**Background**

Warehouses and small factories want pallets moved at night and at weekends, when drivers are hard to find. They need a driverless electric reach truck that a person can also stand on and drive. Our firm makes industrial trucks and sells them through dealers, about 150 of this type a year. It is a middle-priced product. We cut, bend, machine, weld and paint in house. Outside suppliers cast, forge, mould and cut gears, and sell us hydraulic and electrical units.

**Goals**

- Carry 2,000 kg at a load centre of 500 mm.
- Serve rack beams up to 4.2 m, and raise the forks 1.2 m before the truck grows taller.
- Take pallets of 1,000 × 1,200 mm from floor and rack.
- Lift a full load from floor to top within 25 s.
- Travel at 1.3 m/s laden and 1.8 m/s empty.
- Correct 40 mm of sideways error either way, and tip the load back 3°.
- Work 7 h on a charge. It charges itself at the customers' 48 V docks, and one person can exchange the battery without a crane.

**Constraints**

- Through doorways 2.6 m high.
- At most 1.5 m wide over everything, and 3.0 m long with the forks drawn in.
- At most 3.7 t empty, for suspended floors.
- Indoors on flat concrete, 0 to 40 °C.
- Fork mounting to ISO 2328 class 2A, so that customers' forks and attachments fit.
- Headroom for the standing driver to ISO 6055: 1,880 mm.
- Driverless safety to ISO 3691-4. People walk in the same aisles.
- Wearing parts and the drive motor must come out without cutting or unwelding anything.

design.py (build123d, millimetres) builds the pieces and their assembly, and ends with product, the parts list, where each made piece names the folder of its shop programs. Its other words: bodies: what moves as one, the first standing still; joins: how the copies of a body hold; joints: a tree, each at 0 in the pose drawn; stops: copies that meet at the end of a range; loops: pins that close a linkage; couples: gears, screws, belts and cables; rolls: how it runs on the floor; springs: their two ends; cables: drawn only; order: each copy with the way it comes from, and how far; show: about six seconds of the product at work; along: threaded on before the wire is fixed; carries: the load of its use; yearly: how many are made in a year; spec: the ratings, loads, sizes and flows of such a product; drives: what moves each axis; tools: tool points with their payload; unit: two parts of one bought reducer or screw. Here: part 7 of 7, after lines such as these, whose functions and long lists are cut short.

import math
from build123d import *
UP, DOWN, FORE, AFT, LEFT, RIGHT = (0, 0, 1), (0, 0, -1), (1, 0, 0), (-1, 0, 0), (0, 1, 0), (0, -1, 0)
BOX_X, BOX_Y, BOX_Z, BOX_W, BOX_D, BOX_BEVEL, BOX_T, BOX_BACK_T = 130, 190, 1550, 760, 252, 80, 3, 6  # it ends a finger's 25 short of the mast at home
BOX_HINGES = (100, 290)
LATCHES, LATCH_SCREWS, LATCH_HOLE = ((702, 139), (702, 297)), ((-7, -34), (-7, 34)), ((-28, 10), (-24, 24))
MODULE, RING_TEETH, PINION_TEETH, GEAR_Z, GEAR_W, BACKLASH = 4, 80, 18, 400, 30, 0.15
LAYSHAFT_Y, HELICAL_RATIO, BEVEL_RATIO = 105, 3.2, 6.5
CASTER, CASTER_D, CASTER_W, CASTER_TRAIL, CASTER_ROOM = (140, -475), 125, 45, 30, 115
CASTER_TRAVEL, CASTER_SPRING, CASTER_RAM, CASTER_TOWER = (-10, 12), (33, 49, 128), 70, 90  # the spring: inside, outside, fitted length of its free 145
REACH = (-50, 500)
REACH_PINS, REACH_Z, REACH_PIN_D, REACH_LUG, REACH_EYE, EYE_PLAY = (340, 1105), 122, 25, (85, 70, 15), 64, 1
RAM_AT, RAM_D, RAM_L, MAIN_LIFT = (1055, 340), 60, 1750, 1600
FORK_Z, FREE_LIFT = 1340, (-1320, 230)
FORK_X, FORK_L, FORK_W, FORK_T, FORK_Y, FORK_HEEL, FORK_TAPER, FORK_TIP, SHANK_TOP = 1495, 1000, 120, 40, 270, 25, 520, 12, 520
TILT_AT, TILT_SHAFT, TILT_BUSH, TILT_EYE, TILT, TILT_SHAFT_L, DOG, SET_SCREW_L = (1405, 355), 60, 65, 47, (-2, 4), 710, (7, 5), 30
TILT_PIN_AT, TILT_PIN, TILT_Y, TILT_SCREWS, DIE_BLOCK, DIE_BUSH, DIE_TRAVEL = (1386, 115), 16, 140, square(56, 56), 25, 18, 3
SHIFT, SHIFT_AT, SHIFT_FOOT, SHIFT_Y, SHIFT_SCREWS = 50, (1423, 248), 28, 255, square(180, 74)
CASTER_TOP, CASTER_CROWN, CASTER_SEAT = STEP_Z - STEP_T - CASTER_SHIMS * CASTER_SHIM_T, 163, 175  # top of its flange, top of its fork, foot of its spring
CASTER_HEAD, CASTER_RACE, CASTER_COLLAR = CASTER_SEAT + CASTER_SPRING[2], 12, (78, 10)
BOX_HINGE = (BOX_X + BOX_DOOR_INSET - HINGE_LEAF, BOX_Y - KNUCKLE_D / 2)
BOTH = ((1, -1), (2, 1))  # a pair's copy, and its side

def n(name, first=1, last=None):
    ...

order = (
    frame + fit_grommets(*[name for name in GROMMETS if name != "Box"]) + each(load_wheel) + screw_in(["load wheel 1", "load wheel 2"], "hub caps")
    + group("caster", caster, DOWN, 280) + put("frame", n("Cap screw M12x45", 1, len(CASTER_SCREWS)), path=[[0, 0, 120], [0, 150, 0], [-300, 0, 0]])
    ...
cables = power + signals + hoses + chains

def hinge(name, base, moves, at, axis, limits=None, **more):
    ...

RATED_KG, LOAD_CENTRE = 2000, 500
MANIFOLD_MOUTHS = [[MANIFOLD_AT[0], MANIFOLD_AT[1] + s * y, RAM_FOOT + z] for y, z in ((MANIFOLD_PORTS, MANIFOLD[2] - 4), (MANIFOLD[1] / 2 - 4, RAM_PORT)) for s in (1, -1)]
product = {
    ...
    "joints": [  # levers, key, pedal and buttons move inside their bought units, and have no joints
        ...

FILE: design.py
        hinge("box door", "frame", "box door", (*BOX_HINGE, BOX_Z + BOX_HINGES[0]), DOWN, [0, 90], after={"latch 1": 90, "latch 2": 90}, holds_by="hand"),
        *[hinge(f"latch {k + 1}", "box door", f"latch {k + 1}", (BOX_X + x, BOX_Y, BOX_Z + z), LEFT, [0, 90], holds_by=[f"Latch cam-{k + 1}", f"Latch housing-{k + 1}"]) for k, (x, z) in enumerate(LATCHES)],
    ],
    "stops": [
        {"joint": "reach", "at": REACH[0], "between": ["Reach roller-1", "Rail stop-1"]}, {"joint": "reach", "at": REACH[1], "between": ["Reach roller-2", "Rail stop-3"]},
        *[{"joint": "main lift", "at": at, "between": ["Main rod-1", "Main barrel-1"]} for at in (0, MAIN_LIFT)],
        *[{"joint": "free lift", "at": at, "between": ["Free rod-1", "Free barrel-1"]} for at in FREE_LIFT],
        *[{"joint": "side shift", "at": at, "between": ["Shift rod-1", "Shift barrel-1"]} for at in (-SHIFT, SHIFT)],
        *[{"joint": "caster travel", "at": at, "between": ["Caster ram-1", "Caster plate-1"]} for at in CASTER_TRAVEL],
        {"joint": "battery door", "at": 0, "between": ["Battery door-1", "Door stop-1"]}, {"joint": "roller flap", "at": 0, "between": ["Roller flap-1", "Door stop-2"]},
    ],
    "springs": [{"copy": "Caster spring-1", "from": ["caster ram", [*CASTER, CASTER_SEAT]], "to": ["frame", [*CASTER, CASTER_HEAD]]}],
    "loops": [{"between": [f"die block {k}", f"tilt rod {k}"], "at": [TILT_PIN_AT[0], s * TILT_Y, FORK_Z + TILT_PIN_AT[1]], "axis": LEFT} for k, s in BOTH]
    + [{"between": ["mast", "reach rod"], "at": [REACH_PINS[1], 0, REACH_Z], "axis": LEFT}],
    "couples": [
        {"follows": "steering pinion", "drive": "steer", "ratio": -RING_TEETH / PINION_TEETH, "between": ["Steering pinion-1", "Ring gear-1"]},
        {"follows": "layshaft", "drive": "traction", "ratio": BEVEL_RATIO, "between": ["Gearbox layshaft-1", "Gearbox output-1"], "unit": True},
        {"follows": "traction rotor", "drive": "layshaft", "ratio": -HELICAL_RATIO, "between": ["Gearbox input-1", "Gearbox layshaft-1"], "unit": True},  # steering turns it too
        {"follows": "inner stage", "drive": "main lift", "ratio": 1, "cable": True},
        {"follows": "crosshead", "drive": "free lift", "ratio": 0.5, "cable": True},
    ],
    # Cylinder forces are at 150 bar (rated) and at the relief valve's 180 bar (peak); those of the reach are on its rod side, at 80 and 100 bar.
    # Both lifts share one valve. The free lift needs 90 bar laden and 12 empty, the main lift 131 and 31, and the free lift's hose loses 11 at most (full flow, oil at 0 C),
    # so the free lift runs out before the main lift starts. Here each has its own drive
    # Unladen it drives at 2 m/s; laden its controller allows 1.5 m/s, from which the brake stops it in 0.9 m. Unless the home switch sees the mast, it creeps at 0.3 m/s, and stops in 0.15 m.
    "drives": [
        {"joint": "steer", "by": ["Steering motor-1", "Steering motor shaft-1"], "rated": 450, "peak": 900, "speed": 55},
        {"joint": "traction", "by": ["Traction motor-1", "Traction rotor-1"], "rated": 390, "peak": 1080, "speed": 675, "brake": True, "with": "steer"},
        {"joint": "reach", "by": ["Reach barrel-1", "Reach rod-1"], "rated": 10000, "peak": 12500, "speed": 100, "brake": True},
        {"joint": "main lift", "by": ["Main barrel-1", "Main rod-1"], "rated": 58000, "peak": 70000, "speed": 125, "brake": True},
        {"joint": "free lift", "by": ["Free barrel-1", "Free rod-1"], "rated": 37000, "peak": 45000, "speed": 200, "brake": True},
        {"joint": "tilt", "by": ["Tilt barrel-1", "Tilt rod-1"], "rated": 14000, "peak": 16900, "speed": 2, "brake": True},
        {"joint": "side shift", "by": ["Shift barrel-1", "Shift rod-1"], "rated": 16500, "peak": 19800, "speed": 50, "brake": True},
    ],
    "tools": [{"on": f"Fork-{k}", "at": [FORK_X + LOAD_CENTRE, s * FORK_Y, FORK_Z + FORK_T], "payload_kg": RATED_KG / 2} for k, s in BOTH],  # the pallet's 2,000 kg lie on both blades, at the load centre
    "carries": [{"on": n("Fork", 1, 2), "newtons": round(9.81 * RATED_KG)}],
    "rolls": {"along": FORE, "wheels": [["traction", "Drive tyre-1"], ["load wheel 1", "Load tyre-1"], ["load wheel 2", "Load tyre-2"], ["caster wheels", "Caster wheels-1"]], "driven_by": "traction"},
    "cables": cables,
    "order": order,
    "show": [
        {"move": {"traction": 170, "free lift": FREE_LIFT[1]}, "seconds": 1},
        {"move": {"main lift": 900, "side shift": 40}, "seconds": 1.2},
        {"move": {"reach": REACH[1]}, "seconds": 0.8},
        {"move": {"main lift": 950, "tilt": TILT[1]}, "seconds": 0.5},
        {"move": {"reach": REACH[0], "side shift": 0}, "seconds": 0.8},
        {"move": {"main lift": 0}, "seconds": 1},
        {"move": {"free lift": -1000, "traction": 0}, "seconds": 1},
        {"move": {"steer": 80}, "seconds": 0.7},
    ],
    "spec": {"grams": 2_900_000, "volts": 48, "run_hours": 7,  # of the oil's ways only the manifold is made here; the rest are hoses and bought units
             "flows": [{"of": "oil", "bar": 180, "bore": 9, "in": MANIFOLD_MOUTHS[0], "out": mouth} for mouth in MANIFOLD_MOUTHS[1:]]},
}
